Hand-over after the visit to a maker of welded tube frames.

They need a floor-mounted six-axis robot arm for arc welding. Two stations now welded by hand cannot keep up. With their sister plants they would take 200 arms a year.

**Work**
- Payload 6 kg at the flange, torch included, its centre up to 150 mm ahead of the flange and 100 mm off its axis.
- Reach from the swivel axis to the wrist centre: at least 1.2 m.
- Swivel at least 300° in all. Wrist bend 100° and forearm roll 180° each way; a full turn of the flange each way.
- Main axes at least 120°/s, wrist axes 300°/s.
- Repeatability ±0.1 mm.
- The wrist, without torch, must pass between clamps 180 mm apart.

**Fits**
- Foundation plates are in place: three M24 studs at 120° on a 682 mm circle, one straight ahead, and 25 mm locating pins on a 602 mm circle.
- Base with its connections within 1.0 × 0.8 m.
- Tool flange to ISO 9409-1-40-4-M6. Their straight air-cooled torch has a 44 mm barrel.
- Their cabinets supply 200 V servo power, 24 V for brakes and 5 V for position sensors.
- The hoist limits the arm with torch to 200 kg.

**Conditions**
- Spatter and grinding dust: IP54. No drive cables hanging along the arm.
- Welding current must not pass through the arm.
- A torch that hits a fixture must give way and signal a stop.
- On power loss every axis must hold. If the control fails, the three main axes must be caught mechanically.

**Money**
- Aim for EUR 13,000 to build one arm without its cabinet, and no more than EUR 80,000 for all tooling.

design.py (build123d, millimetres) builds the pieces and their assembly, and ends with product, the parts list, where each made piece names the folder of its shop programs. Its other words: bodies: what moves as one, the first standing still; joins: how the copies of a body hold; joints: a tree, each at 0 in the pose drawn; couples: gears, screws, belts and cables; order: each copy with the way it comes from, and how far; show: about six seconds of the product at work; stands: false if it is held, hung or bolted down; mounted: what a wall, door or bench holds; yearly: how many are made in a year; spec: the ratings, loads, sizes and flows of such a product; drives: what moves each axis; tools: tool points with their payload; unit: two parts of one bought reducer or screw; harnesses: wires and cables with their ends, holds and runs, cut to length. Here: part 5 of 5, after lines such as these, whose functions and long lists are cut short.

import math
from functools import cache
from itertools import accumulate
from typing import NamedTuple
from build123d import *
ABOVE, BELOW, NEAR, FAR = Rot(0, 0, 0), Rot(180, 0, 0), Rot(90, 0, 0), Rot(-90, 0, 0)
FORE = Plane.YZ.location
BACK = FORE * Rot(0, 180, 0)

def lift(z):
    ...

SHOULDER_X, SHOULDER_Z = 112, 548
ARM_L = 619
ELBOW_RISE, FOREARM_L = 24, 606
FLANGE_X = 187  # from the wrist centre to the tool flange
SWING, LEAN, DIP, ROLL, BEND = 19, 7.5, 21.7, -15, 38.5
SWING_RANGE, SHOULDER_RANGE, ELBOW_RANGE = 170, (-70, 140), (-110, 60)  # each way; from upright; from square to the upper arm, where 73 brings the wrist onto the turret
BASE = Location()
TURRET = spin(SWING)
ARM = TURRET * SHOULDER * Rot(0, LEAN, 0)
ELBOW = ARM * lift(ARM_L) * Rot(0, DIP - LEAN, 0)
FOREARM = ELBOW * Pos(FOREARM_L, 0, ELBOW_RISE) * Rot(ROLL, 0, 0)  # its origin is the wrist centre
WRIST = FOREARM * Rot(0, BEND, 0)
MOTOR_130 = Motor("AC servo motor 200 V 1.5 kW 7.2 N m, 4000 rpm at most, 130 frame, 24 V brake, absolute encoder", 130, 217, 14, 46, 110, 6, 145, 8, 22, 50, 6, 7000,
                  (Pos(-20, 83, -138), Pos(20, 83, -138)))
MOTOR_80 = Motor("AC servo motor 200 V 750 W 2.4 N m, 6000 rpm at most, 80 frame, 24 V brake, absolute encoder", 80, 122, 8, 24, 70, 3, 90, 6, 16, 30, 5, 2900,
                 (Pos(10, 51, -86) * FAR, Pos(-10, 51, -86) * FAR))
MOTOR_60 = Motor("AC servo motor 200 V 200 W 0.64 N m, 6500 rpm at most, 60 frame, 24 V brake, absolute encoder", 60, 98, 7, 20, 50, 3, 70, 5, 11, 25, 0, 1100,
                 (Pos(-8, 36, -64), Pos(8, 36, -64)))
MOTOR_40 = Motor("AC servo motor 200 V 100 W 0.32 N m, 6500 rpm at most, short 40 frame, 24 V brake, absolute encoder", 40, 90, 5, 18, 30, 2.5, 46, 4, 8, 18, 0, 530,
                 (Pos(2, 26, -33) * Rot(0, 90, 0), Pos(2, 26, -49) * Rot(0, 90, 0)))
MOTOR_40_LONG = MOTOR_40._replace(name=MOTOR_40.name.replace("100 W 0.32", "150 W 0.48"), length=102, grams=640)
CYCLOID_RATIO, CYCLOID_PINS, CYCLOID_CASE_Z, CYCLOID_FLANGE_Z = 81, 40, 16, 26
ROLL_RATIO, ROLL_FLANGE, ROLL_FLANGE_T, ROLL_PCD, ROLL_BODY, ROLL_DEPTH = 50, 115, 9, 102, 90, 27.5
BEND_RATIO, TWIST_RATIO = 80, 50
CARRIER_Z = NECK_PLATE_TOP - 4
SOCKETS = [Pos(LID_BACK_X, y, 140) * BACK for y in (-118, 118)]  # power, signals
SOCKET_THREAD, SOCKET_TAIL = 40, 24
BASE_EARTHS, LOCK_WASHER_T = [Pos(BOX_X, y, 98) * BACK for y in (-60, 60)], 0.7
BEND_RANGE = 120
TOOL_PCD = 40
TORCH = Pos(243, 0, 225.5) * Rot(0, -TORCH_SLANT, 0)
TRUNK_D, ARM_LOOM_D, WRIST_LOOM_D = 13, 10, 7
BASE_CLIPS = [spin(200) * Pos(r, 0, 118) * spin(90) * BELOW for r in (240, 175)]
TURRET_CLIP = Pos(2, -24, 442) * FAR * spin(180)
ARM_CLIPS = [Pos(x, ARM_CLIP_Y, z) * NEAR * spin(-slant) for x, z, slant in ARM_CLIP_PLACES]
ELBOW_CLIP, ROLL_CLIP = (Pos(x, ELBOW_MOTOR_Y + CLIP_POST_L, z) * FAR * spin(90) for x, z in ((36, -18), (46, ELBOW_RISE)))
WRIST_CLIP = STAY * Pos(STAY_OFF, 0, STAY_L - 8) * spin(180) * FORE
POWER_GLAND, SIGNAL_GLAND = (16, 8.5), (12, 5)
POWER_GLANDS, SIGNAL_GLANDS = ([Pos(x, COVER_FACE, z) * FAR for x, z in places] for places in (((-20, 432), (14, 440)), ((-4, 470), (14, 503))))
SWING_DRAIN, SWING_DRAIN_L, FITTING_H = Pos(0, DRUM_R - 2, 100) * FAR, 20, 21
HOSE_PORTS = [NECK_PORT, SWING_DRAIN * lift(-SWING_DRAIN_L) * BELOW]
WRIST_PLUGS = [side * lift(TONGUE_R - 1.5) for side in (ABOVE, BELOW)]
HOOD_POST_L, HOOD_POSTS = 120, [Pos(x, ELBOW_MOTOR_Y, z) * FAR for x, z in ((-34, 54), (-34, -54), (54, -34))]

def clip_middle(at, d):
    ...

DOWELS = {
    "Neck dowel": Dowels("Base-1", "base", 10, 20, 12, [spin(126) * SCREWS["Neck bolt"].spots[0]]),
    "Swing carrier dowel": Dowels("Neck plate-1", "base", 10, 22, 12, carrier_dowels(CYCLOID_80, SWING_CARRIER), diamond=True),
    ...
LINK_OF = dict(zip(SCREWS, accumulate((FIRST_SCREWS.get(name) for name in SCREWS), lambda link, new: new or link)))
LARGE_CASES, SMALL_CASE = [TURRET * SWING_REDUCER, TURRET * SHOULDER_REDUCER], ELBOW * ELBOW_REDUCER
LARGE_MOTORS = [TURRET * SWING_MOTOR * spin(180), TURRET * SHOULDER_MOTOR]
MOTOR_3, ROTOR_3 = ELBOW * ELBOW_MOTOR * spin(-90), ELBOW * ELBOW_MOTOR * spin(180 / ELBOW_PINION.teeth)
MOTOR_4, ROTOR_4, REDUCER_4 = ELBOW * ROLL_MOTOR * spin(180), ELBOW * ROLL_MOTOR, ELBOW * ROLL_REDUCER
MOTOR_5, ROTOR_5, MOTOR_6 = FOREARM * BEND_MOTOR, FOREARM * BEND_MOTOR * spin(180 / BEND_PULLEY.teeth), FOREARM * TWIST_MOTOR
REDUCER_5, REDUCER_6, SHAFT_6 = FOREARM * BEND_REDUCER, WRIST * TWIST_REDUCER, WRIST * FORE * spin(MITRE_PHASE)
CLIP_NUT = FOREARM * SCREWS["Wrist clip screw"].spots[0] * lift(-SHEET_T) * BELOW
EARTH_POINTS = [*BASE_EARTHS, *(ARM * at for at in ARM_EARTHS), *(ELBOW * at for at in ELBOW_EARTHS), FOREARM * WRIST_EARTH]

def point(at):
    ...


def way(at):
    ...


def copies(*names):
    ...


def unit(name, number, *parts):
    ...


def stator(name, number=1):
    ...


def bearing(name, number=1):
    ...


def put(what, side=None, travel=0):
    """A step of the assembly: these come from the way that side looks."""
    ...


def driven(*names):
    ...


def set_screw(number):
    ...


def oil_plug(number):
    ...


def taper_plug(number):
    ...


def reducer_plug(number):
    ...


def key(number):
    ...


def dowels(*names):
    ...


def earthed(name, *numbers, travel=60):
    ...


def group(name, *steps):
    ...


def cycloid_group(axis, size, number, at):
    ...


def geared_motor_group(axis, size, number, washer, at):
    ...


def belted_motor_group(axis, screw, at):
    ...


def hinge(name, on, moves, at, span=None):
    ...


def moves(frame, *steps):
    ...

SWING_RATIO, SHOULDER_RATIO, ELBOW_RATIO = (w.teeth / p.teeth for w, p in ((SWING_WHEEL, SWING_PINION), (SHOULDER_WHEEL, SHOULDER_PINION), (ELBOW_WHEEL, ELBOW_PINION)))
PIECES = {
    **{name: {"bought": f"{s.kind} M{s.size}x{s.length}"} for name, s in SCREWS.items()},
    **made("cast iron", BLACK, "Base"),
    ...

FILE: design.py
BODIES = {
    "base": [],
    "turret": ["Turret-1", "Cheek cover-1", "Cheek gasket-1", "Trunk clip-3", "Shoulder stop-1", "Oil plug-1", "Oil plug-2", "Oil plug-3",
               *(f"{name}-{k}" for name in ("Cable gland", "Gland nut", "Signal gland", "Signal gland nut", "Taper plug") for k in (1, 2)),
               *(f"Large reducer bearing-{k}" for k in (1, 2, 3, 4)),
               *(c for k in (1, 2) for c in (*stator("Large motor", k), *unit("Large", k, "reducer case", "reducer seal", "case O-ring", "motor O-ring", "shaft seal"), f"Lip seal-{k}"))],
    "upper arm": ["Upper arm-1", "Arm panel-1", "Cable sleeve-2", "Elbow sleeve-1", "Large reducer carrier-2", "Large reducer disc-3", "Large reducer disc-4", "Large carrier O-ring-2",
                  "Elbow reducer carrier-1", "Elbow reducer disc-1", "Elbow reducer disc-2", "Elbow carrier O-ring-1", "Arm clip-1", "Arm clip-2", "Arm clip-3", "Earth lock washer-3", "Earth lock washer-4",
                  "Large carrier ring-2", "Elbow carrier ring-1", *(f"{axis} buffer-{k}" for axis in ("Shoulder", "Elbow") for k in (1, 2))],
    "elbow": [*unit("Elbow", 1, "housing", "hood", "seal", "reducer case", "reducer bearing", "reducer seal", "case O-ring", "motor O-ring", "shaft seal"), "Elbow reducer bearing-2", "Front plate-1", "Arm clip-4",
              "Elbow stop-1", "Hood gasket-1", "Oil plug-4", "Oil plug-5", "Wrist clip-2", "Earth lock washer-5", "Earth lock washer-6", *(f"Elbow motor washer-{k}" for k in (1, 2, 3, 4)),
              *unit("Roll", 1, "motor plate", "reducer case", "housing", "bearing outer ring", "seal", "belt"), *stator("Elbow motor"), *stator("Roll motor")],
    "forearm": ["Forearm tube-1", "Roll sleeve-1", "Roll reducer output-1", "Wrist housing-1", "Belt cover-1", "Wrist gasket-1", "Round cover-1", "Cable stay-1", "Wrist clip-1", "Cheek bearing outer ring-1",
                "Clip nut-1", "Seal ring-1", "Roll bearing inner ring-1", "Reducer lid-1", "Lid bearing outer ring-1", "Reducer plug-1", "Reducer plug-2", "Earth lock washer-7",
                *unit("Bend", 1, "motor plate", "belt", "reducer case", "seal", "lid O-ring"), *unit("Twist", 1, "motor plate", "belt"), *stator("Bend motor"), *stator("Twist motor")],
    "wrist": ["Wrist body-1", "Trunnion-1", "Bearing shim-1", "Wrist nose-1", "Lip seal-3", "Bend reducer output-1", "Twist reducer case-1", "Cheek bearing inner ring-1",
              *(f"{name} bearing outer ring-{k}" for name in ("Cross", "Twist") for k in (1, 2)), "Bend bearing outer ring-1", "Cross seal-1", "Grease plug-1", "Grease plug-2",
              *unit("Twist", 1, "lid", "seal", "lid O-ring"), "Reducer plug-3", "Reducer plug-4"],
    "tool": ["Tool flange-1", "Twist reducer output-1", "Insulating flange-1", "Collision mount-1", "Torch bracket-1", "Torch body-1", "Torch nozzle-1",
             *(f"Insulator washer-{k}" for k in (1, 2, 3, 4))],
}
FAST_BODIES = {
    "swing input": ["Large reducer input-1", "Swing wheel-1", *copies("Swing wheel screw")],
    "swing rotor": ["Large motor rotor-1", "Swing pinion-1", "End washer-1", "Swing pinion screw-1"],
    "shoulder input": ["Large reducer input-2", "Shoulder wheel-1", *copies("Shoulder wheel screw")],
    "shoulder rotor": ["Large motor rotor-2", "Shoulder pinion-1", "End washer-2", "Shoulder pinion screw-1"],
    "elbow input": ["Elbow reducer input-1", "Elbow wheel-1", *copies("Elbow wheel screw")],
    "elbow rotor": ["Elbow motor rotor-1", "Elbow pinion-1", "End washer-3", "Elbow pinion screw-1"],
    "roll input": ["Roll reducer input-1", "Roll wheel-1", *copies("Roll wheel screw")],
    "roll rotor": ["Roll motor rotor-1", "Roll pulley-1", "Set screw-7"],
    "bend input": ["Bend shaft-1", "Bend reducer input-1", "Bend wheel-1", "Set screw-3", "Key-5", "Key-6", "Bend bearing inner ring-1", "Bend shim-1", "Lid bearing inner ring-1"],
    "bend rotor": ["Bend motor rotor-1", "Bend pulley-1", "Set screw-1"],
    "twist input": ["Twist shaft-1", "Twist reducer input-1", "Key-1", "Key-2", "Circlip-1", "Mitre gear-2", "Set screw-6", "Twist bearing inner ring-1", "Twist bearing inner ring-2"],
    "cross shaft": ["Cross shaft-1", "Mitre gear-1", "Set screw-5", "Twist wheel-1", "Set screw-4", "Key-3", "Key-4", "Circlip-2", "Cross bearing inner ring-1", "Cross bearing inner ring-2"],
    "twist rotor": ["Twist motor rotor-1", "Twist pulley-1", "Set screw-2"],
}
for screws, link in LINK_OF.items():
    BODIES[link] += [c for c in copies(screws) if not any(c in fast for fast in FAST_BODIES.values())]
for name, dowel in DOWELS.items():
    BODIES[dowel.link] += copies(name)

# The endless belts are not threaded but looped over their pulleys with the motor slid in, and tensioned by its plate's slots
ORDER = [
    put("Base-1"), *dowels("Neck dowel"), put("Hose fitting-2", HOSE_PORTS[1], 15), taper_plug(3),
    group("neck", put("Neck plate-1"), put("Cable sleeve-1", BELOW, 160), *dowels("Swing carrier dowel"), put("Hose fitting-1", HOSE_PORTS[0], 15)),
    group("swing stop", put("Swing stop-1"), put("Swing dog-1", ABOVE, 40), put(["Swing buffer-1", "Swing buffer-2"], ABOVE, 40), put("Stop lid-1", ABOVE, 10), *driven("Stop lid screw")),
    put("@neck", ABOVE, 30), put("@swing stop", ABOVE, 20), *driven("Neck bolt"),
    cycloid_group("Swing", "Large", 1, LARGE_CASES[0]), cycloid_group("Shoulder", "Large", 2, LARGE_CASES[1]),
    group("turret", put("Turret-1"), *dowels("Swing case dowel", "Shoulder case dowel"), put("Lip seal-1", BELOW, 110), put("@Swing reducer", BELOW, 110), *driven("Swing case screw"),
          put("Lip seal-2", TURRET * NEAR, 130), put("@Shoulder reducer", TURRET * NEAR, 130), put("Shoulder stop-1", TURRET * NEAR, 30), *driven("Shoulder case screw", "Shoulder stop screw")),
    put("@turret", ABOVE, 140), put("Large carrier ring-1", BELOW, 260), *driven("Swing carrier screw"),
    geared_motor_group("Swing", "Large", 1, 1, LARGE_MOTORS[0]), put("@Swing motor", ABOVE, 280), *driven("Swing motor screw"),
    geared_motor_group("Shoulder", "Large", 2, 2, LARGE_MOTORS[1]), put("@Shoulder motor", TURRET * FAR, 100), *driven("Shoulder motor screw"),
    *map(oil_plug, (1, 2, 3)), *map(taper_plug, (1, 2)),
    group("upper arm", put("Upper arm-1"), put(["Cable sleeve-2", "Elbow sleeve-1"], ARM * NEAR, 200), *dowels("Shoulder carrier dowel", "Elbow carrier dowel"),
          put([f"{axis} buffer-{k}" for axis in ("Shoulder", "Elbow") for k in (1, 2)], ARM * FAR, 45)),
    put("@upper arm", ARM * NEAR, 150), put("Large carrier ring-2", ARM * NEAR, 50), *driven("Shoulder carrier screw"),
    cycloid_group("Elbow", "Elbow", 1, SMALL_CASE), geared_motor_group("Elbow", "Elbow", 1, 3, MOTOR_3), belted_motor_group("Roll", 7, MOTOR_4),
    group("roll drive", put("Front plate-1"), *dowels("Roll case dowel"), put(unit("Roll reducer", 1, "case", "output", "input"), ELBOW * FORE, 80), *dowels("Tube dowel"),
          put("Roll housing-1", ELBOW * FORE, 35), put(copies("Roll case screw"), ELBOW * FORE, 100), put(bearing("Roll bearing"), ELBOW * FORE, 30), put("Roll seal-1", ELBOW * FORE, 20),
          put("Roll wheel-1", ELBOW * BACK, 20), *driven("Roll wheel screw", "Roll post")),
    group("elbow", put("Elbow housing-1"), *dowels("Elbow case dowel", "Front plate dowel", "Front plate diamond pin"), put("Elbow seal-1", ELBOW * NEAR, 90), put("@Elbow reducer", ELBOW * NEAR, 90),
          put("Elbow stop-1", ELBOW * NEAR, 30), *driven("Elbow case screw", "Elbow stop screw"), oil_plug(4), oil_plug(5),
          put("@roll drive", ELBOW * FORE, 60), *driven("Front plate screw"), {"put": ["@Roll motor"], "path": moves(ELBOW, (-8, 0, 0), (0, 130, 0))}, *driven("Roll plate screw"),
          {"put": ["Roll belt-1"], "in_place": "threaded"}, put("@Elbow motor", ELBOW * FAR, 170), put([f"Elbow motor washer-{k}" for k in (1, 2, 3, 4)], ELBOW * FAR, 130),
          *driven("Elbow motor screw", "Elbow clip post", "Hood post")),
    put("@elbow", ARM * FAR, 110), put("Elbow carrier ring-1", ARM * NEAR, 50), *driven("Elbow carrier screw"),
    group("tube", put("Forearm tube-1"), put("Seal ring-1", FOREARM * BACK, 75), put("Roll sleeve-1", FOREARM * FORE, 360)),
    put("@tube", FOREARM * FORE, 150), *driven("Tube screw"),
    group("Bend motor", put([*stator("Bend motor"), "Bend motor rotor-1"]), put("Bend pulley-1", MOTOR_5, 30), set_screw(1)), belted_motor_group("Twist", 2, MOTOR_6),
    group("bend shaft", put("Bend shaft-1"), put(bearing("Bend bearing", 1), FOREARM * FAR, 10), key(5), put("Bend reducer input-1", FOREARM * NEAR, 35),
          put("Bend shim-1", FOREARM * NEAR, 25), put(bearing("Lid bearing"), FOREARM * NEAR, 25)),
    group("Bend reducer", put(unit("Bend reducer", 1, "case", "output")), *dowels("Bend output dowel"), put("@bend shaft", FOREARM * NEAR, 25), put("Bend lid O-ring-1", FOREARM * NEAR, 30),
          put("Reducer lid-1", FOREARM * NEAR, 30), put("Bend seal-1", FOREARM * NEAR, 20), reducer_plug(1), reducer_plug(2), key(6), put("Bend wheel-1", FOREARM * NEAR, 25), set_screw(3)),
    group("cross shaft", put("Cross shaft-1"), put(bearing("Cross bearing", 1), WRIST * FAR, 45), key(3)),
    group("trunnion", put("Trunnion-1"), put(bearing("Cheek bearing"), WRIST * NEAR, 25), put("Cross seal-1", WRIST * FAR, 15), put("@cross shaft", WRIST * NEAR, 45),
          put(bearing("Cross bearing", 2), WRIST * FAR, 30), put("Mitre gear-1", WRIST * NEAR, 20), set_screw(5), key(4)),
    group("twist shaft", put("Twist shaft-1"), put(bearing("Twist bearing", 1), WRIST * BACK, 35), put(bearing("Twist bearing", 2), WRIST * FORE, 60),
          key(1), put("Mitre gear-2", WRIST * BACK, 20), set_screw(6), key(2)),
    group("twist lid", put("Twist lid-1"), put("Twist seal-1", WRIST * FORE, 15), put("Twist lid O-ring-1", WRIST * FORE, 10)),
    group("tool flange", put("Tool flange-1"), *dowels("Tool dowel")),
    group("nose", put("Wrist nose-1"), put(unit("Twist reducer", 1, "case", "output"), WRIST * BACK, 25), *driven("Twist case screw"), put("Lip seal-3", WRIST * FORE, 15),
          *dowels("Flange dowel"), put("@tool flange", WRIST * FORE, 30), *driven("Flange screw")),
    group("wrist", put("Wrist housing-1"), *dowels("Wrist dowel"), {"put": ["Bend motor plate-1"], "path": moves(FOREARM, (-37, 0, 0), (0, 135, 0))}, *driven("Bend plate screw"),
          put("Wrist body-1", WRIST * FORE, 130), put("@Bend reducer", FOREARM * NEAR, 50), *driven("Bend case screw", "Bend output screw"), {"put": ["Bend belt-1"], "in_place": "threaded"},
          put("@Bend motor", FOREARM * FAR, 135), put(copies("Bend motor screw"), FOREARM * FAR, 120), put("Round cover-1", FOREARM * NEAR, 15), *driven("Round cover screw"),
          put("@twist shaft", WRIST * FORE, 180), put("Bearing shim-1", WRIST * FORE, 75), put("@twist lid", WRIST * FORE, 75), *driven("Twist lid screw"),
          put("Twist reducer input-1", WRIST * FORE, 40), put("Circlip-1", WRIST * FORE, 30),
          put("@trunnion", WRIST * FAR, 45), *driven("Trunnion screw"), put("Twist wheel-1", WRIST * FAR, 25), put("Circlip-2", WRIST * FAR, 10), set_screw(4),
          *(put(f"Grease plug-{k}", WRIST * at, 15) for k, at in enumerate(WRIST_PLUGS, 1)), reducer_plug(3), reducer_plug(4),
          put("@Twist motor", FOREARM * FAR, 125), *driven("Twist plate screw"), {"put": ["Twist belt-1"], "in_place": "threaded"}, put("@nose", WRIST * FORE, 45), *driven("Nose screw"),
          put("Cable stay-1", FOREARM * BACK, 10), *driven("Stay screw"), *earthed("Wrist earth screw", 7),
          put("Wrist clip-1", FOREARM * WRIST_CLIP, 20), *driven("Wrist clip screw"), put("Clip nut-1", CLIP_NUT, 10)),
    put("@wrist", FOREARM * FORE, 80), *({"put": copies("Wrist screw")[k:k + 3], "path": moves(FOREARM, (-27, 0, 0), (0, y, 0))} for k, y in ((0, -30), (3, 30))),
    *earthed("Earth screw", 1, 2), *earthed("Arm earth screw", 3, 4), *earthed("Elbow earth screw", 5, 6, travel=140),
    put(["Trunk clip-1", "Trunk clip-2"], BELOW, 130), *driven("Base clip screw"),
    put("Trunk clip-3", TURRET * FAR, 80), *driven("Turret clip screw"), put(["Arm clip-1", "Arm clip-2", "Arm clip-3"], ARM * NEAR, 40), *driven("Arm clip screw"),
    put(["Arm clip-4", "Wrist clip-2"], ELBOW * FAR, 110), *driven("Elbow clip screw"),
    put("Floor gasket-1", BELOW, 30), put("Floor plate-1", BELOW, 30), *driven("Floor screw"),
    group("cheek cover", put("Cheek cover-1"), *(step for k in (1, 2) for gland, nut in (("Cable gland", "Gland nut"), ("Signal gland", "Signal gland nut"))
                                                 for step in (put(f"{gland}-{k}", TURRET * FAR, 15), put(f"{nut}-{k}", TURRET * NEAR, 10)))),
    put("Cheek gasket-1", TURRET * FAR, 230), put("@cheek cover", TURRET * FAR, 60),
    put([c for c in copies("Cheek cover screw") if c[-1] != "3"], TURRET * FAR, 240),
    {"put": ["Cheek cover screw-3"], "path": moves(TURRET, (0, 40, 0), (-60, 0, 0), (0, 220, 0))},
    group("connector box", put("Connector box-1"), put(["Power socket-1", "Signal socket-1"], BACK, 80), put(["Socket nut-1", "Socket nut-2"], FORE, 80),
          put("Junction board-1", FORE, 70), put(copies("Board screw"), FORE, 70)),
    put("Box gasket-1", BACK, 20), put("@connector box", BACK, 50), put(["Box washer-1", "Box washer-2"], BACK, 10), *driven("Box bolt", "Box screw"),
    put("Arm panel-1", ARM * NEAR, 20), *driven("Panel screw"), put("Hood gasket-1", ELBOW * FAR, 190), put("Elbow hood-1", ELBOW * FAR, 190), *driven("Hood screw"),
    put("Wrist gasket-1", FOREARM * FAR, 35), put("Belt cover-1", FOREARM * FAR, 35), *driven("Belt cover screw"),
    put("Insulating flange-1", WRIST * FORE, 15), put([f"Insulator washer-{k}" for k in (1, 2, 3, 4)], WRIST * FORE, 15), *driven("Insulator screw"),
    *dowels("Mount dowel"), put("Collision mount-1", WRIST * FORE, 35), *driven("Mount screw"),
    *dowels("Bracket dowel", "Bracket diamond pin"), put("Torch bracket-1", WRIST * FORE, 20), *driven("Bracket screw"),
    put("Torch body-1", WRIST * TORCH, 290), *driven("Clamp screw"), put("Torch nozzle-1", WRIST * TORCH * BELOW, 130),
]

# Supply, all from the control cabinet through the two sockets of the connector box:
#   3 x 200 V from six servo drives: axes 1 and 2 take 9 A (27 A peak), axis 3 4.4 A (13 A), axis 4 1.6 A (4.8 A), axis 5 1.4 A (4.2 A), axis 6 0.9 A (2.8 A).
#   24 V from six brake outputs: 0.8 A for axes 1 and 2, 0.45 A for axis 3, 0.3 A for each of the others.
#   5 V, 0.9 A for the encoders, over the junction board's fuse; its lithium cell keeps their turn counts while the supply is off.
# Each motor has six contacts of the power socket (U, V, W, earth, brake, brake return); contact 37 earths the base.
# AWG16 wires bond base, upper arm, elbow and wrist housing in turn; the turret is earthed through its two motors, the connector box through its screws.
# Each encoder has three supply wires and a screened data pair to the junction board, and a twisted pair from there to the signal socket and its drive.
# Through the hollow axes the wires lie loose and greased, none over 2.2 mm across, which bears 820 degrees of twist a metre.
# The leads of axes 1 and 2 are sheathed cable from inside their glands to their plugs. The wrist has its own loom, which plugs in inside the elbow.
# The two-channel stop circuit lies in the cabinet: it takes the torque off all six drives and drops the brake supply, and the springs close the brakes.
# Welding current, wire and gas, and the lead of the mount's crash contact, come in the welding set's own hose pack, which is left out
SMALL_PLUGS = ("Micro-Fit 2x3", "DF11 2x3")
PLUG_TIES = {use: ELBOW * Pos(0, 66, z) * HOOD_POSTS[2] for use, z in (("motor", -8), ("encoder", 8))}  # they hold the wrist loom's plugs along a post
MOTOR_LEADS = [  # copy, place, motor, wire, amps, amps of the brake, plugs
    ("Large motor case-1", LARGE_MOTORS[0], MOTOR_130, "AWG16", 9, 0.8, ("M23 6", "M17 6")), ("Large motor case-2", LARGE_MOTORS[1], MOTOR_130, "AWG16", 9, 0.8, ("M23 6", "M17 6")),
    ("Elbow motor case-1", MOTOR_3, MOTOR_80, "AWG20", 4.4, 0.45, SMALL_PLUGS), ("Roll motor case-1", MOTOR_4, MOTOR_60, "AWG24", 1.6, 0.3, SMALL_PLUGS),
    ("Bend motor case-1", MOTOR_5, MOTOR_40_LONG, "AWG24", 1.4, 0.3, SMALL_PLUGS), ("Twist motor case-1", MOTOR_6, MOTOR_40, "AWG24", 0.9, 0.3, SMALL_PLUGS),
]


def encoder_nets(axis):
    return ["+5V_ENC", "GND", f"DATA{axis}P", f"DATA{axis}N", "VBAT", "SCREEN"]


SIGNAL_NETS = ["+5V", "GND", "+5V", "GND", *(net for axis in range(1, 7) for net in encoder_nets(axis)[2:4]), "CELL_TEST", "SCREEN"]


def motor_ends(axis):
    copy, at, motor, _, _, _, plugs = MOTOR_LEADS[axis - 1]
    return {f"{use} {axis}": {"on": copy, "by": plug, "at": point(at * socket), "out": way(at * socket), "row": way(at * socket * FORE), "keyed": "length of the lead, and its label",
                              **({"fitted_in_place": True, "after": "Cheek cover screw-3"} if axis < 3 else {})}
            for use, plug, socket in zip(("motor", "encoder"), plugs, motor.sockets)}


def motor_cores(axis):
    _, _, _, wire, amps, brake, _ = MOTOR_LEADS[axis - 1]
    return [(f"U{axis}", wire, "red", amps), (f"V{axis}", wire, "white", amps), (f"W{axis}", wire, "black", amps), ("PE", wire, "green-yellow", 0),
            (f"BRAKE{axis}", "AWG24", "brown", brake), (f"BRAKE{axis}_RETURN", "AWG24", "blue", brake)]


def encoder_cores(axis):
    return list(zip(encoder_nets(axis), ("AWG26", "AWG26", None, None, "AWG26", None), ("red", "black", "blue", "violet", "orange", "grey"), (0.15, 0.15, 0.02, 0.02, 0.001, 0)))


def single_wires(cores, start, end):
    """The cores that have a size of their own. Start and end each name an end, and how many of its pins come before these."""
    return [[net, f"{start[0]}.{start[1] + pin}", f"{end[0]}.{end[1] + pin}", f"{size} {colour} PTFE flex 600 V", amps] for pin, (net, size, colour, amps) in enumerate(cores, 1) if size]


def data_pair(axis, start, end):
    return {"kind": "3x0.08 screened twisted-pair robot cable with drain wire", "d": 2.2, "from": start[0], "to": end[0],
            "cores": [[net, str(start[1] + pin), str(end[1] + pin), colour, amps] for pin, (net, size, colour, amps) in enumerate(encoder_cores(axis), 1) if not size]}


def earth_wires(*pairs):
    return [["PE", start, end, "AWG16 green-yellow PTFE flex 600 V", 0] for start, end in pairs]


def loom_end(use, axis):
    """Where the arm loom's loose wires for this motor or encoder end."""
    return (f"{use} sheath {axis}", 0) if axis < 3 else (f"{use} {axis}", 0) if axis < 5 else (f"wrist {use}s", 6 * (axis - 5))


def sheathed_lead(use, axis, kind, d, cores):
    return {"kind": kind, "d": d, "from": f"{use} sheath {axis}", "to": f"{use} {axis}",
            "cores": [[net, str(pin), str(pin), colour + " 0.25 mm2" * (size == "AWG24"), amps] for pin, (net, size, colour, amps) in enumerate(cores, 1)]}


def wrist_plugs(side, other):
    return {f"wrist {use}s": {"on": "Hood post-3", "by": plug, "at": point(tie * lift(22)), "out": way(ELBOW * side), "row": way(ELBOW * FORE), "mates": f"{other}.wrist {use}s",
                              "after": "Elbow clip screw-1"} for (use, tie), plug in zip(PLUG_TIES.items(), ("Micro-Fit 2x6", "DF11 2x6"))}


def clipped(copy, at, d, screw):
    return {"by": copy, "at": point(clip_middle(at, d)), "along": way(at * FAR), "after": screw}


def led(frame, *places):
    return [point(frame * Pos(*place)) for place in places]


def earth_end(screw, at, out):
    return {"on": screw, "by": "ring M6", "at": point(at * lift(LOCK_WASHER_T)), "out": way(out), "row": way(at), "after": screw}


def socket_end(name, at, amps, mm2):  # each wire gets the crimp contact of its size; only the largest is listed
    return {"on": "Connector box-1", "drawn": name, "by": "M40 37", "at": point(at * lift(-SOCKET_TAIL)), "out": way(at * BELOW), "amps": amps, "mm2": mm2, "fitted_in_place": True, "keyed": "keys A and B"}


GLANDS = [(use, axis, f"{name}-{axis}", TURRET * at) for use, name, places in (("motor", "Cable gland", POWER_GLANDS), ("encoder", "Signal gland", SIGNAL_GLANDS)) for axis, at in enumerate(places, 1)]
HARNESSES = [{
    "name": "Arm loom", "after": "Wrist screw-4",
    "ends": {
        "power": socket_end("Power socket-1", SOCKETS[0], 13, 1.5),
        "earth": earth_end("Earth screw-1", EARTH_POINTS[0], ABOVE),
        "bond": earth_end("Earth screw-2", EARTH_POINTS[1], ABOVE),
        "arm earth": earth_end("Arm earth screw-1", EARTH_POINTS[2], ARM * BELOW),
        "arm bond": earth_end("Arm earth screw-2", EARTH_POINTS[3], ARM),
        "elbow earth": earth_end("Elbow earth screw-1", EARTH_POINTS[4], ELBOW * Rot(0, 135, 0)),
        **{f"board {axis}": {"board": "Junction board-1", "ref": f"J{axis}", "keyed": "numbered labels"} for axis in range(1, 7)},
        **{f"{use} sheath {axis}": {"by": "strip", "body": "turret", "at": point(at * lift(-16)), "along": way(at)} for use, axis, _, at in GLANDS},
        **{name: end for axis in range(1, 5) for name, end in motor_ends(axis).items()},
        **wrist_plugs(NEAR, "Wrist loom"),
    },
    "holds": {
        **{f"base {k}": clipped(f"Trunk clip-{k}", at, TRUNK_D, "Base clip screw-1") for k, at in enumerate(BASE_CLIPS, 1)},
        "turret": clipped("Trunk clip-3", TURRET * TURRET_CLIP, TRUNK_D, "Turret clip screw-1"),
        **{f"{use} gland {axis}": {"by": gland, "at": point(at * lift(15)), "along": way(at), "after": "Cheek cover screw-3"} for use, axis, gland, at in GLANDS},
        **{f"arm {k}": clipped(f"Arm clip-{k}", ARM * at, ARM_LOOM_D, "Arm clip screw-1") for k, at in enumerate(ARM_CLIPS, 1)},
        "elbow": clipped("Arm clip-4", ELBOW * ELBOW_CLIP, ARM_LOOM_D, "Elbow clip screw-1"),
        **{f"{use} tie": {"tie": "Hood post-3", "at": point(at), "along": way(at)} for use, at in PLUG_TIES.items()},
    },
    "runs": [
        # Every lead to the connector box has a service loop in the base, so that the box can be laid on the floor 300 behind it, wired and plugged.
        {"via": ["power", 560, [-360, -108, 140], [-260, -48, 132], [-205, -48, 85], [-255, -92, 45], [-325, -125, 60], [-300, -130, 102], "base 1"], "cover": "ties"},
        ["power", 440, [-380, -128, 158], [-320, -155, 130], [-280, -160, 80], [-330, -150, 55], [-350, -85, 150], [-375, -64, 165], "earth"],
        ["bond", 285, [-365, 55, 150], [-300, -70, 115], "base 1"],
        *({"via": [f"board {axis}", 560 + 5 * axis, [-360, y, 160], [-250, y / 2 + 15, 138], [-200, y / 2 + 10, 90], [-250, y / 2 - 30, 50], [-320, y / 3 - 75, 65], [-295, y / 3 - 98, 100], "base 1"],
           "cover": "braid"} for axis, y in enumerate(range(-50, 51, 20), 1)),
        ["base 1", 66, "base 2", 495, *led(BASE, (-40, -15, 115), (0, 0, 200), (0, 0, 380)), "turret"],
        *(["turret", length, *led(TURRET, (2, -8, 472)), point(at * lift(-32)), f"{use} sheath {axis}", 31, f"{use} gland {axis}"] for (use, axis, _, at), length in zip(GLANDS, (110, 100, 85, 95))),
        ["motor gland 1", 185, *led(TURRET, (-45, 112, 420), (-100, 105, 420)), "motor 1"],
        ["encoder gland 1", 260, *led(TURRET, (-35, 125, 462), (-135, 125, 440)), "encoder 1"],
        ["motor gland 2", 58, "motor 2"],
        ["encoder gland 2", 75, "encoder 2"],
        ["turret", 550, *led(TURRET, (25, -5, 530), (75, 30, 560), (SHOULDER_X, 0, SHOULDER_Z)), *led(ARM, (0, -145, 0), (-12, -180, 45)), "arm 1"],
        {"via": ["arm 1", 138, "arm 2", 147, "arm 3"], "cover": "ties"},
        ["arm 1", 130, "arm earth"],
        ["arm bond", 135, "arm 3"],
        ["arm 3", 395, *led(ARM, (-12, -178, ARM_L - 38), (0, -142, ARM_L), (0, -40, ARM_L)), "elbow"],
        ["elbow", 130, *led(ELBOW, (66, 26, -14), (40, 50, -10)), "motor 3"],
        ["elbow", 140, *led(ELBOW, (68, 26, -4), (42, 50, 10)), "encoder 3"],
        ["elbow", 125, *led(ELBOW, (72, 28, 6), (52, 52, 30)), "motor 4"],
        ["elbow", 120, *led(ELBOW, (70, 18, 4), (56, 36, 29)), "encoder 4"],
        ["elbow", 70, *led(ELBOW, (66, 2, -30)), "motor tie", 14, "wrist motors"],
        ["elbow", 42, "encoder tie", 18, "wrist encoders"],
        ["elbow", 145, *led(ELBOW, (72, -8, -36), (45, -24, -62), (22, -32, -72)), "elbow earth"],
    ],
    "wires": [*(wire for axis in range(1, 7) for wire in single_wires(motor_cores(axis), ("power", 6 * axis - 6), loom_end("motor", axis))),
              *(wire for axis in range(1, 7) for wire in single_wires(encoder_cores(axis), (f"board {axis}", 0), loom_end("encoder", axis))),
              *earth_wires(("power.37", "earth.1"), ("bond.1", "arm earth.1"), ("arm bond.1", "elbow earth.1"))],

    "cables": [*(data_pair(axis, (f"board {axis}", 0), loom_end("encoder", axis)) for axis in range(1, 7)),
               *(sheathed_lead("motor", axis, "6x1.5 PUR servo cable 600 V", POWER_GLAND[1], motor_cores(axis)) for axis in (1, 2)),
               *(sheathed_lead("encoder", axis, "6x0.14 screened twisted-pair PUR cable", SIGNAL_GLAND[1], encoder_cores(axis)) for axis in (1, 2))],
}, {
    # It is plugged and clamped on the bench; its tail is drawn through the forearm as the wrist goes on.
    "name": "Wrist loom", "after": "Stay screw-1",
    "ends": {
        **motor_ends(5), **motor_ends(6), **wrist_plugs(FAR, "Arm loom"),
        "elbow bond": earth_end("Elbow earth screw-2", EARTH_POINTS[5], ELBOW * Rot(0, 115, 0)),
        "wrist earth": earth_end("Wrist earth screw-1", EARTH_POINTS[6], FOREARM * FAR),
    },
    "holds": {"elbow": clipped("Wrist clip-2", ELBOW * ROLL_CLIP, WRIST_LOOM_D, "Elbow clip screw-2"), "wrist": clipped("Wrist clip-1", FOREARM * WRIST_CLIP, WRIST_LOOM_D, "Clip nut-1")},
    "runs": [
        ["wrist motors", 185, *led(ELBOW, (40, 76, -42), (22, 50, -36), (14, 16, -4), (24, 4, 22)), "elbow"],
        ["wrist encoders", 180, *led(ELBOW, (38, 76, -27), (18, 50, -27), (12, 20, 0), (24, 6, 22)), "elbow"],
        ["elbow bond", 80, *led(ELBOW, (10, -22, 38), (24, -4, 26)), "elbow"],
        ["elbow", 385, *led(ELBOW, (95, 0, ELBOW_RISE), (175, 0, ELBOW_RISE)), "wrist"],
        ["wrist", 115, *led(FOREARM, (-162, -6, -25), (-130, -8, -28)), "motor 5"],
        ["wrist", 120, *led(FOREARM, (-162, 6, -25), (-130, 8, -28)), "encoder 5"],
        ["wrist", 65, "motor 6"],
        ["wrist", 70, "encoder 6"],
        ["wrist", 90, *led(FOREARM, (-172, 12, 2), (-178, 18, 18)), "wrist earth"],
    ],
    "wires": [*(wire for axis in (5, 6) for use, cores in (("motor", motor_cores), ("encoder", encoder_cores)) for wire in single_wires(cores(axis), loom_end(use, axis), (f"{use} {axis}", 0))),
              *earth_wires(("elbow bond.1", "wrist earth.1"))],
    "cables": [data_pair(axis, loom_end("encoder", axis), (f"encoder {axis}", 0)) for axis in (5, 6)],
}, {
    "name": "Signal lead", "after": "Board screw-1",
    "ends": {"socket": socket_end("Signal socket-1", SOCKETS[1], 3, 0.5), "board": {"board": "Junction board-1", "ref": "J7"}},
    "runs": [["socket", 190, [-372, 70, 172], "board"]],
    "cables": [{"kind": "18x0.14 screened twisted-pair cable", "d": 7.5, "from": "socket", "to": "board",
                "cores": [[net, str(pin), str(pin), ("brown", "white")[pin % 2], 0.45 if pin < 5 else 0.02] for pin, net in enumerate(SIGNAL_NETS, 1)]}],
}, {
    "name": "Drain hose", "after": "Swing carrier screw-1",
    "ends": {name: {"on": f"Hose fitting-{k}", "by": "fitting", "at": point(at * lift(FITTING_H)), "out": way(at)} for k, (name, at) in enumerate(zip(("neck", "drain"), HOSE_PORTS), 1)},
    "runs": [["neck", 260, [0, 70, 150], [0, 150, 108], "drain"]],
    "cables": [{"kind": "PU hose 8x6", "d": 8, "from": "neck", "to": "drain"}],
}]

product = {
    "name": "Six-axis arc-welding robot arm, 6 kg",
    "yearly": 200,
    "pieces": PIECES,
    "bodies": {**BODIES, **FAST_BODIES},
    # Seals and round dowels are drawn at their nominal sizes, without the oversize that they are sold with
    "joins": [[a, b, "press"] for a, b in (
        ("Cable sleeve-1", "Neck plate-1"), ("Cable sleeve-2", "Upper arm-1"), ("Elbow sleeve-1", "Upper arm-1"), ("Roll sleeve-1", "Forearm tube-1"), ("Seal ring-1", "Forearm tube-1"),
        *((copy, p.seat) for name, p in DOWELS.items() for copy in copies(name)),
        ("Bend bearing inner ring-1", "Bend shaft-1"), ("Lid bearing inner ring-1", "Bend shaft-1"), ("Cross seal-1", "Trunnion-1"), ("Bend seal-1", "Reducer lid-1"), ("Twist seal-1", "Twist lid-1"),
        ("Lip seal-1", "Turret-1"), ("Lip seal-2", "Turret-1"), ("Lip seal-3", "Wrist nose-1"), ("Elbow seal-1", "Elbow housing-1"), ("Roll seal-1", "Roll housing-1"),
        ("Large shaft seal-1", "Large motor case-1"), ("Large shaft seal-2", "Large motor case-2"), ("Elbow shaft seal-1", "Elbow motor case-1"),
        ("Cheek bearing inner ring-1", "Trunnion-1"), ("Roll bearing outer ring-1", "Roll housing-1"),
        *((f"{name} bearing {part} ring-{k}", seat) for k in (1, 2) for name, part, seat in (
            ("Cross", "inner", "Cross shaft-1"), ("Cross", "outer", "Trunnion-1"), ("Twist", "inner", "Twist shaft-1"), ("Twist", "outer", "Wrist body-1"))))]
    + [["Torch bracket-1", "Torch body-1", "clamp"],
       # The buffers are shut in, with room to bulge; the glue only keeps them against the walls that back them.
       *([f"{axis} buffer-{k}", seat, "glue"] for axis, seat in (("Swing", "Swing stop-1"), ("Shoulder", "Upper arm-1"), ("Elbow", "Upper arm-1")) for k in (1, 2))],
    "joints": [
        hinge("axis 1", "base", "turret", lift(CARRIER_Z + 40), (-SWING_RANGE - SWING, SWING_RANGE - SWING)),
        hinge("axis 2", "turret", "upper arm", LARGE_CASES[1] * lift(40), [end - LEAN for end in SHOULDER_RANGE]),
        hinge("axis 3", "upper arm", "elbow", SMALL_CASE * lift(35), [end - DIP + LEAN for end in ELBOW_RANGE]),
        hinge("axis 4", "elbow", "forearm", REDUCER_4 * lift(10), (-210 - ROLL, 210 - ROLL)),
        hinge("axis 5", "forearm", "wrist", FOREARM * FAR, (-BEND_RANGE - BEND, BEND_RANGE - BEND)),
        hinge("axis 6", "wrist", "tool", REDUCER_6 * BELOW, (-720, 720)),
        hinge("swing input", "turret", "swing input", LARGE_CASES[0] * lift(40)), hinge("swing rotor", "turret", "swing rotor", LARGE_MOTORS[0] * BELOW),
        hinge("shoulder input", "turret", "shoulder input", LARGE_CASES[1] * lift(40)), hinge("shoulder rotor", "turret", "shoulder rotor", LARGE_MOTORS[1] * BELOW),
        hinge("elbow input", "elbow", "elbow input", SMALL_CASE * lift(35)), hinge("elbow rotor", "elbow", "elbow rotor", MOTOR_3 * BELOW),
        hinge("roll input", "elbow", "roll input", REDUCER_4), hinge("roll rotor", "elbow", "roll rotor", MOTOR_4),
        hinge("bend input", "forearm", "bend input", REDUCER_5 * lift(20) * BELOW), hinge("bend rotor", "forearm", "bend rotor", MOTOR_5 * BELOW),
        hinge("twist input", "wrist", "twist input", SHAFT_6 * lift(65)), hinge("cross shaft", "wrist", "cross shaft", WRIST * FAR * lift(34)),
        hinge("twist rotor", "forearm", "twist rotor", MOTOR_6),
    ],
    "couples": [
        {"follows": "swing input", "drive": "axis 1", "ratio": -CYCLOID_RATIO, "between": unit("Large reducer", 1, "input", "carrier"), "unit": True},
        {"follows": "swing rotor", "drive": "swing input", "ratio": -SWING_RATIO, "between": ["Swing pinion-1", "Swing wheel-1"]},
        {"follows": "shoulder input", "drive": "axis 2", "ratio": CYCLOID_RATIO, "between": unit("Large reducer", 2, "input", "carrier"), "unit": True},
        {"follows": "shoulder rotor", "drive": "shoulder input", "ratio": -SHOULDER_RATIO, "between": ["Shoulder pinion-1", "Shoulder wheel-1"]},
        {"follows": "elbow input", "drive": "axis 3", "ratio": -CYCLOID_RATIO, "between": unit("Elbow reducer", 1, "input", "carrier"), "unit": True},
        {"follows": "elbow rotor", "drive": "elbow input", "ratio": -ELBOW_RATIO, "between": ["Elbow pinion-1", "Elbow wheel-1"]},
        {"follows": "roll input", "drive": "axis 4", "ratio": -ROLL_RATIO, "between": unit("Roll reducer", 1, "input", "output"), "unit": True},
        {"follows": "roll rotor", "drive": "roll input", "between": ["Roll pulley-1", "Roll wheel-1"], "belt": "Roll belt-1"},
        {"follows": "bend input", "drive": "axis 5", "ratio": -BEND_RATIO, "between": unit("Bend reducer", 1, "input", "output"), "unit": True},
        {"follows": "bend rotor", "drive": "bend input", "between": ["Bend pulley-1", "Bend wheel-1"], "belt": "Bend belt-1"},
        {"follows": "twist input", "drive": "axis 6", "ratio": -TWIST_RATIO, "between": unit("Twist reducer", 1, "input", "output"), "unit": True},
        {"follows": "cross shaft", "drive": "twist input", "ratio": -1, "between": ["Mitre gear-1", "Mitre gear-2"]},
        {"follows": "twist rotor", "drive": "cross shaft", "between": ["Twist pulley-1", "Twist wheel-1"], "belt": "Twist belt-1"},  # it also turns by the angle of axis 5
    ],
    # Rated torque is the motor's, times the ratio, times 0.8 for a cycloidal train, 0.7 for a strain-wave train and 0.95 for the mitre gears, or the reducer's rating if that is less; so are the peaks.
    "drives": [
        {"joint": "axis 1", "by": unit("Large motor", 1, "case", "rotor"), "rated": 784, "peak": 1960, "speed": 140, "brake": True},
        {"joint": "axis 2", "by": unit("Large motor", 2, "case", "rotor"), "rated": 730, "peak": 1960, "speed": 160, "brake": True},
        {"joint": "axis 3", "by": unit("Elbow motor", 1, "case", "rotor"), "rated": 230, "peak": 610, "speed": 170, "brake": True},
        {"joint": "axis 4", "by": unit("Roll motor", 1, "case", "rotor"), "rated": 33.5, "peak": 98, "speed": 450, "brake": True},
        {"joint": "axis 5", "by": unit("Bend motor", 1, "case", "rotor"), "rated": 29, "peak": 56, "speed": 375, "brake": True},
        {"joint": "axis 6", "by": unit("Twist motor", 1, "case", "rotor"), "rated": 10.6, "peak": 31, "speed": 550, "brake": True, "with": "axis 5"},
    ],
    "tools": [{"on": "Tool flange-1", "at": point(WRIST * Pos(FLANGE_X, 0, 0)), "payload_kg": 6}],
    "order": ORDER,
    "harnesses": HARNESSES,
    "show": [
        {"move": {"axis 1": -55, "axis 2": 28, "axis 3": -6, "axis 4": 15, "axis 5": -28, "axis 6": 0}, "seconds": 1.3},
        {"move": {"axis 1": -30, "axis 2": 20, "axis 3": 7, "axis 4": 28, "axis 5": -33, "axis 6": -25}, "seconds": 0.9, "steady": True},
        {"move": {"axis 1": -5, "axis 2": 22, "axis 3": 4, "axis 4": 2, "axis 5": -32, "axis 6": 25}, "seconds": 0.9, "steady": True},
        {"move": {"axis 1": 35, "axis 2": 12, "axis 3": -25, "axis 4": 100, "axis 5": 30, "axis 6": -100}, "seconds": 1.2},
        {"move": {"axis 1": 20, "axis 2": -20, "axis 3": -15, "axis 4": 15, "axis 5": -90, "axis 6": 90}, "seconds": 1.1},
        {"move": {"axis 1": 0, "axis 2": 0, "axis 3": 0, "axis 4": 0, "axis 5": 0, "axis 6": 0}, "seconds": 1.1},
    ],
    "stands": False,
    "mounted": ["Base-1"],
    "spec": {"grams": 164000, "volts": 200, "ip": 54, "mates": [["Tool flange-1", f"PCD {TOOL_PCD}"]]},  # 160 kg of arm, and 4 kg of mount, bracket and torch
}
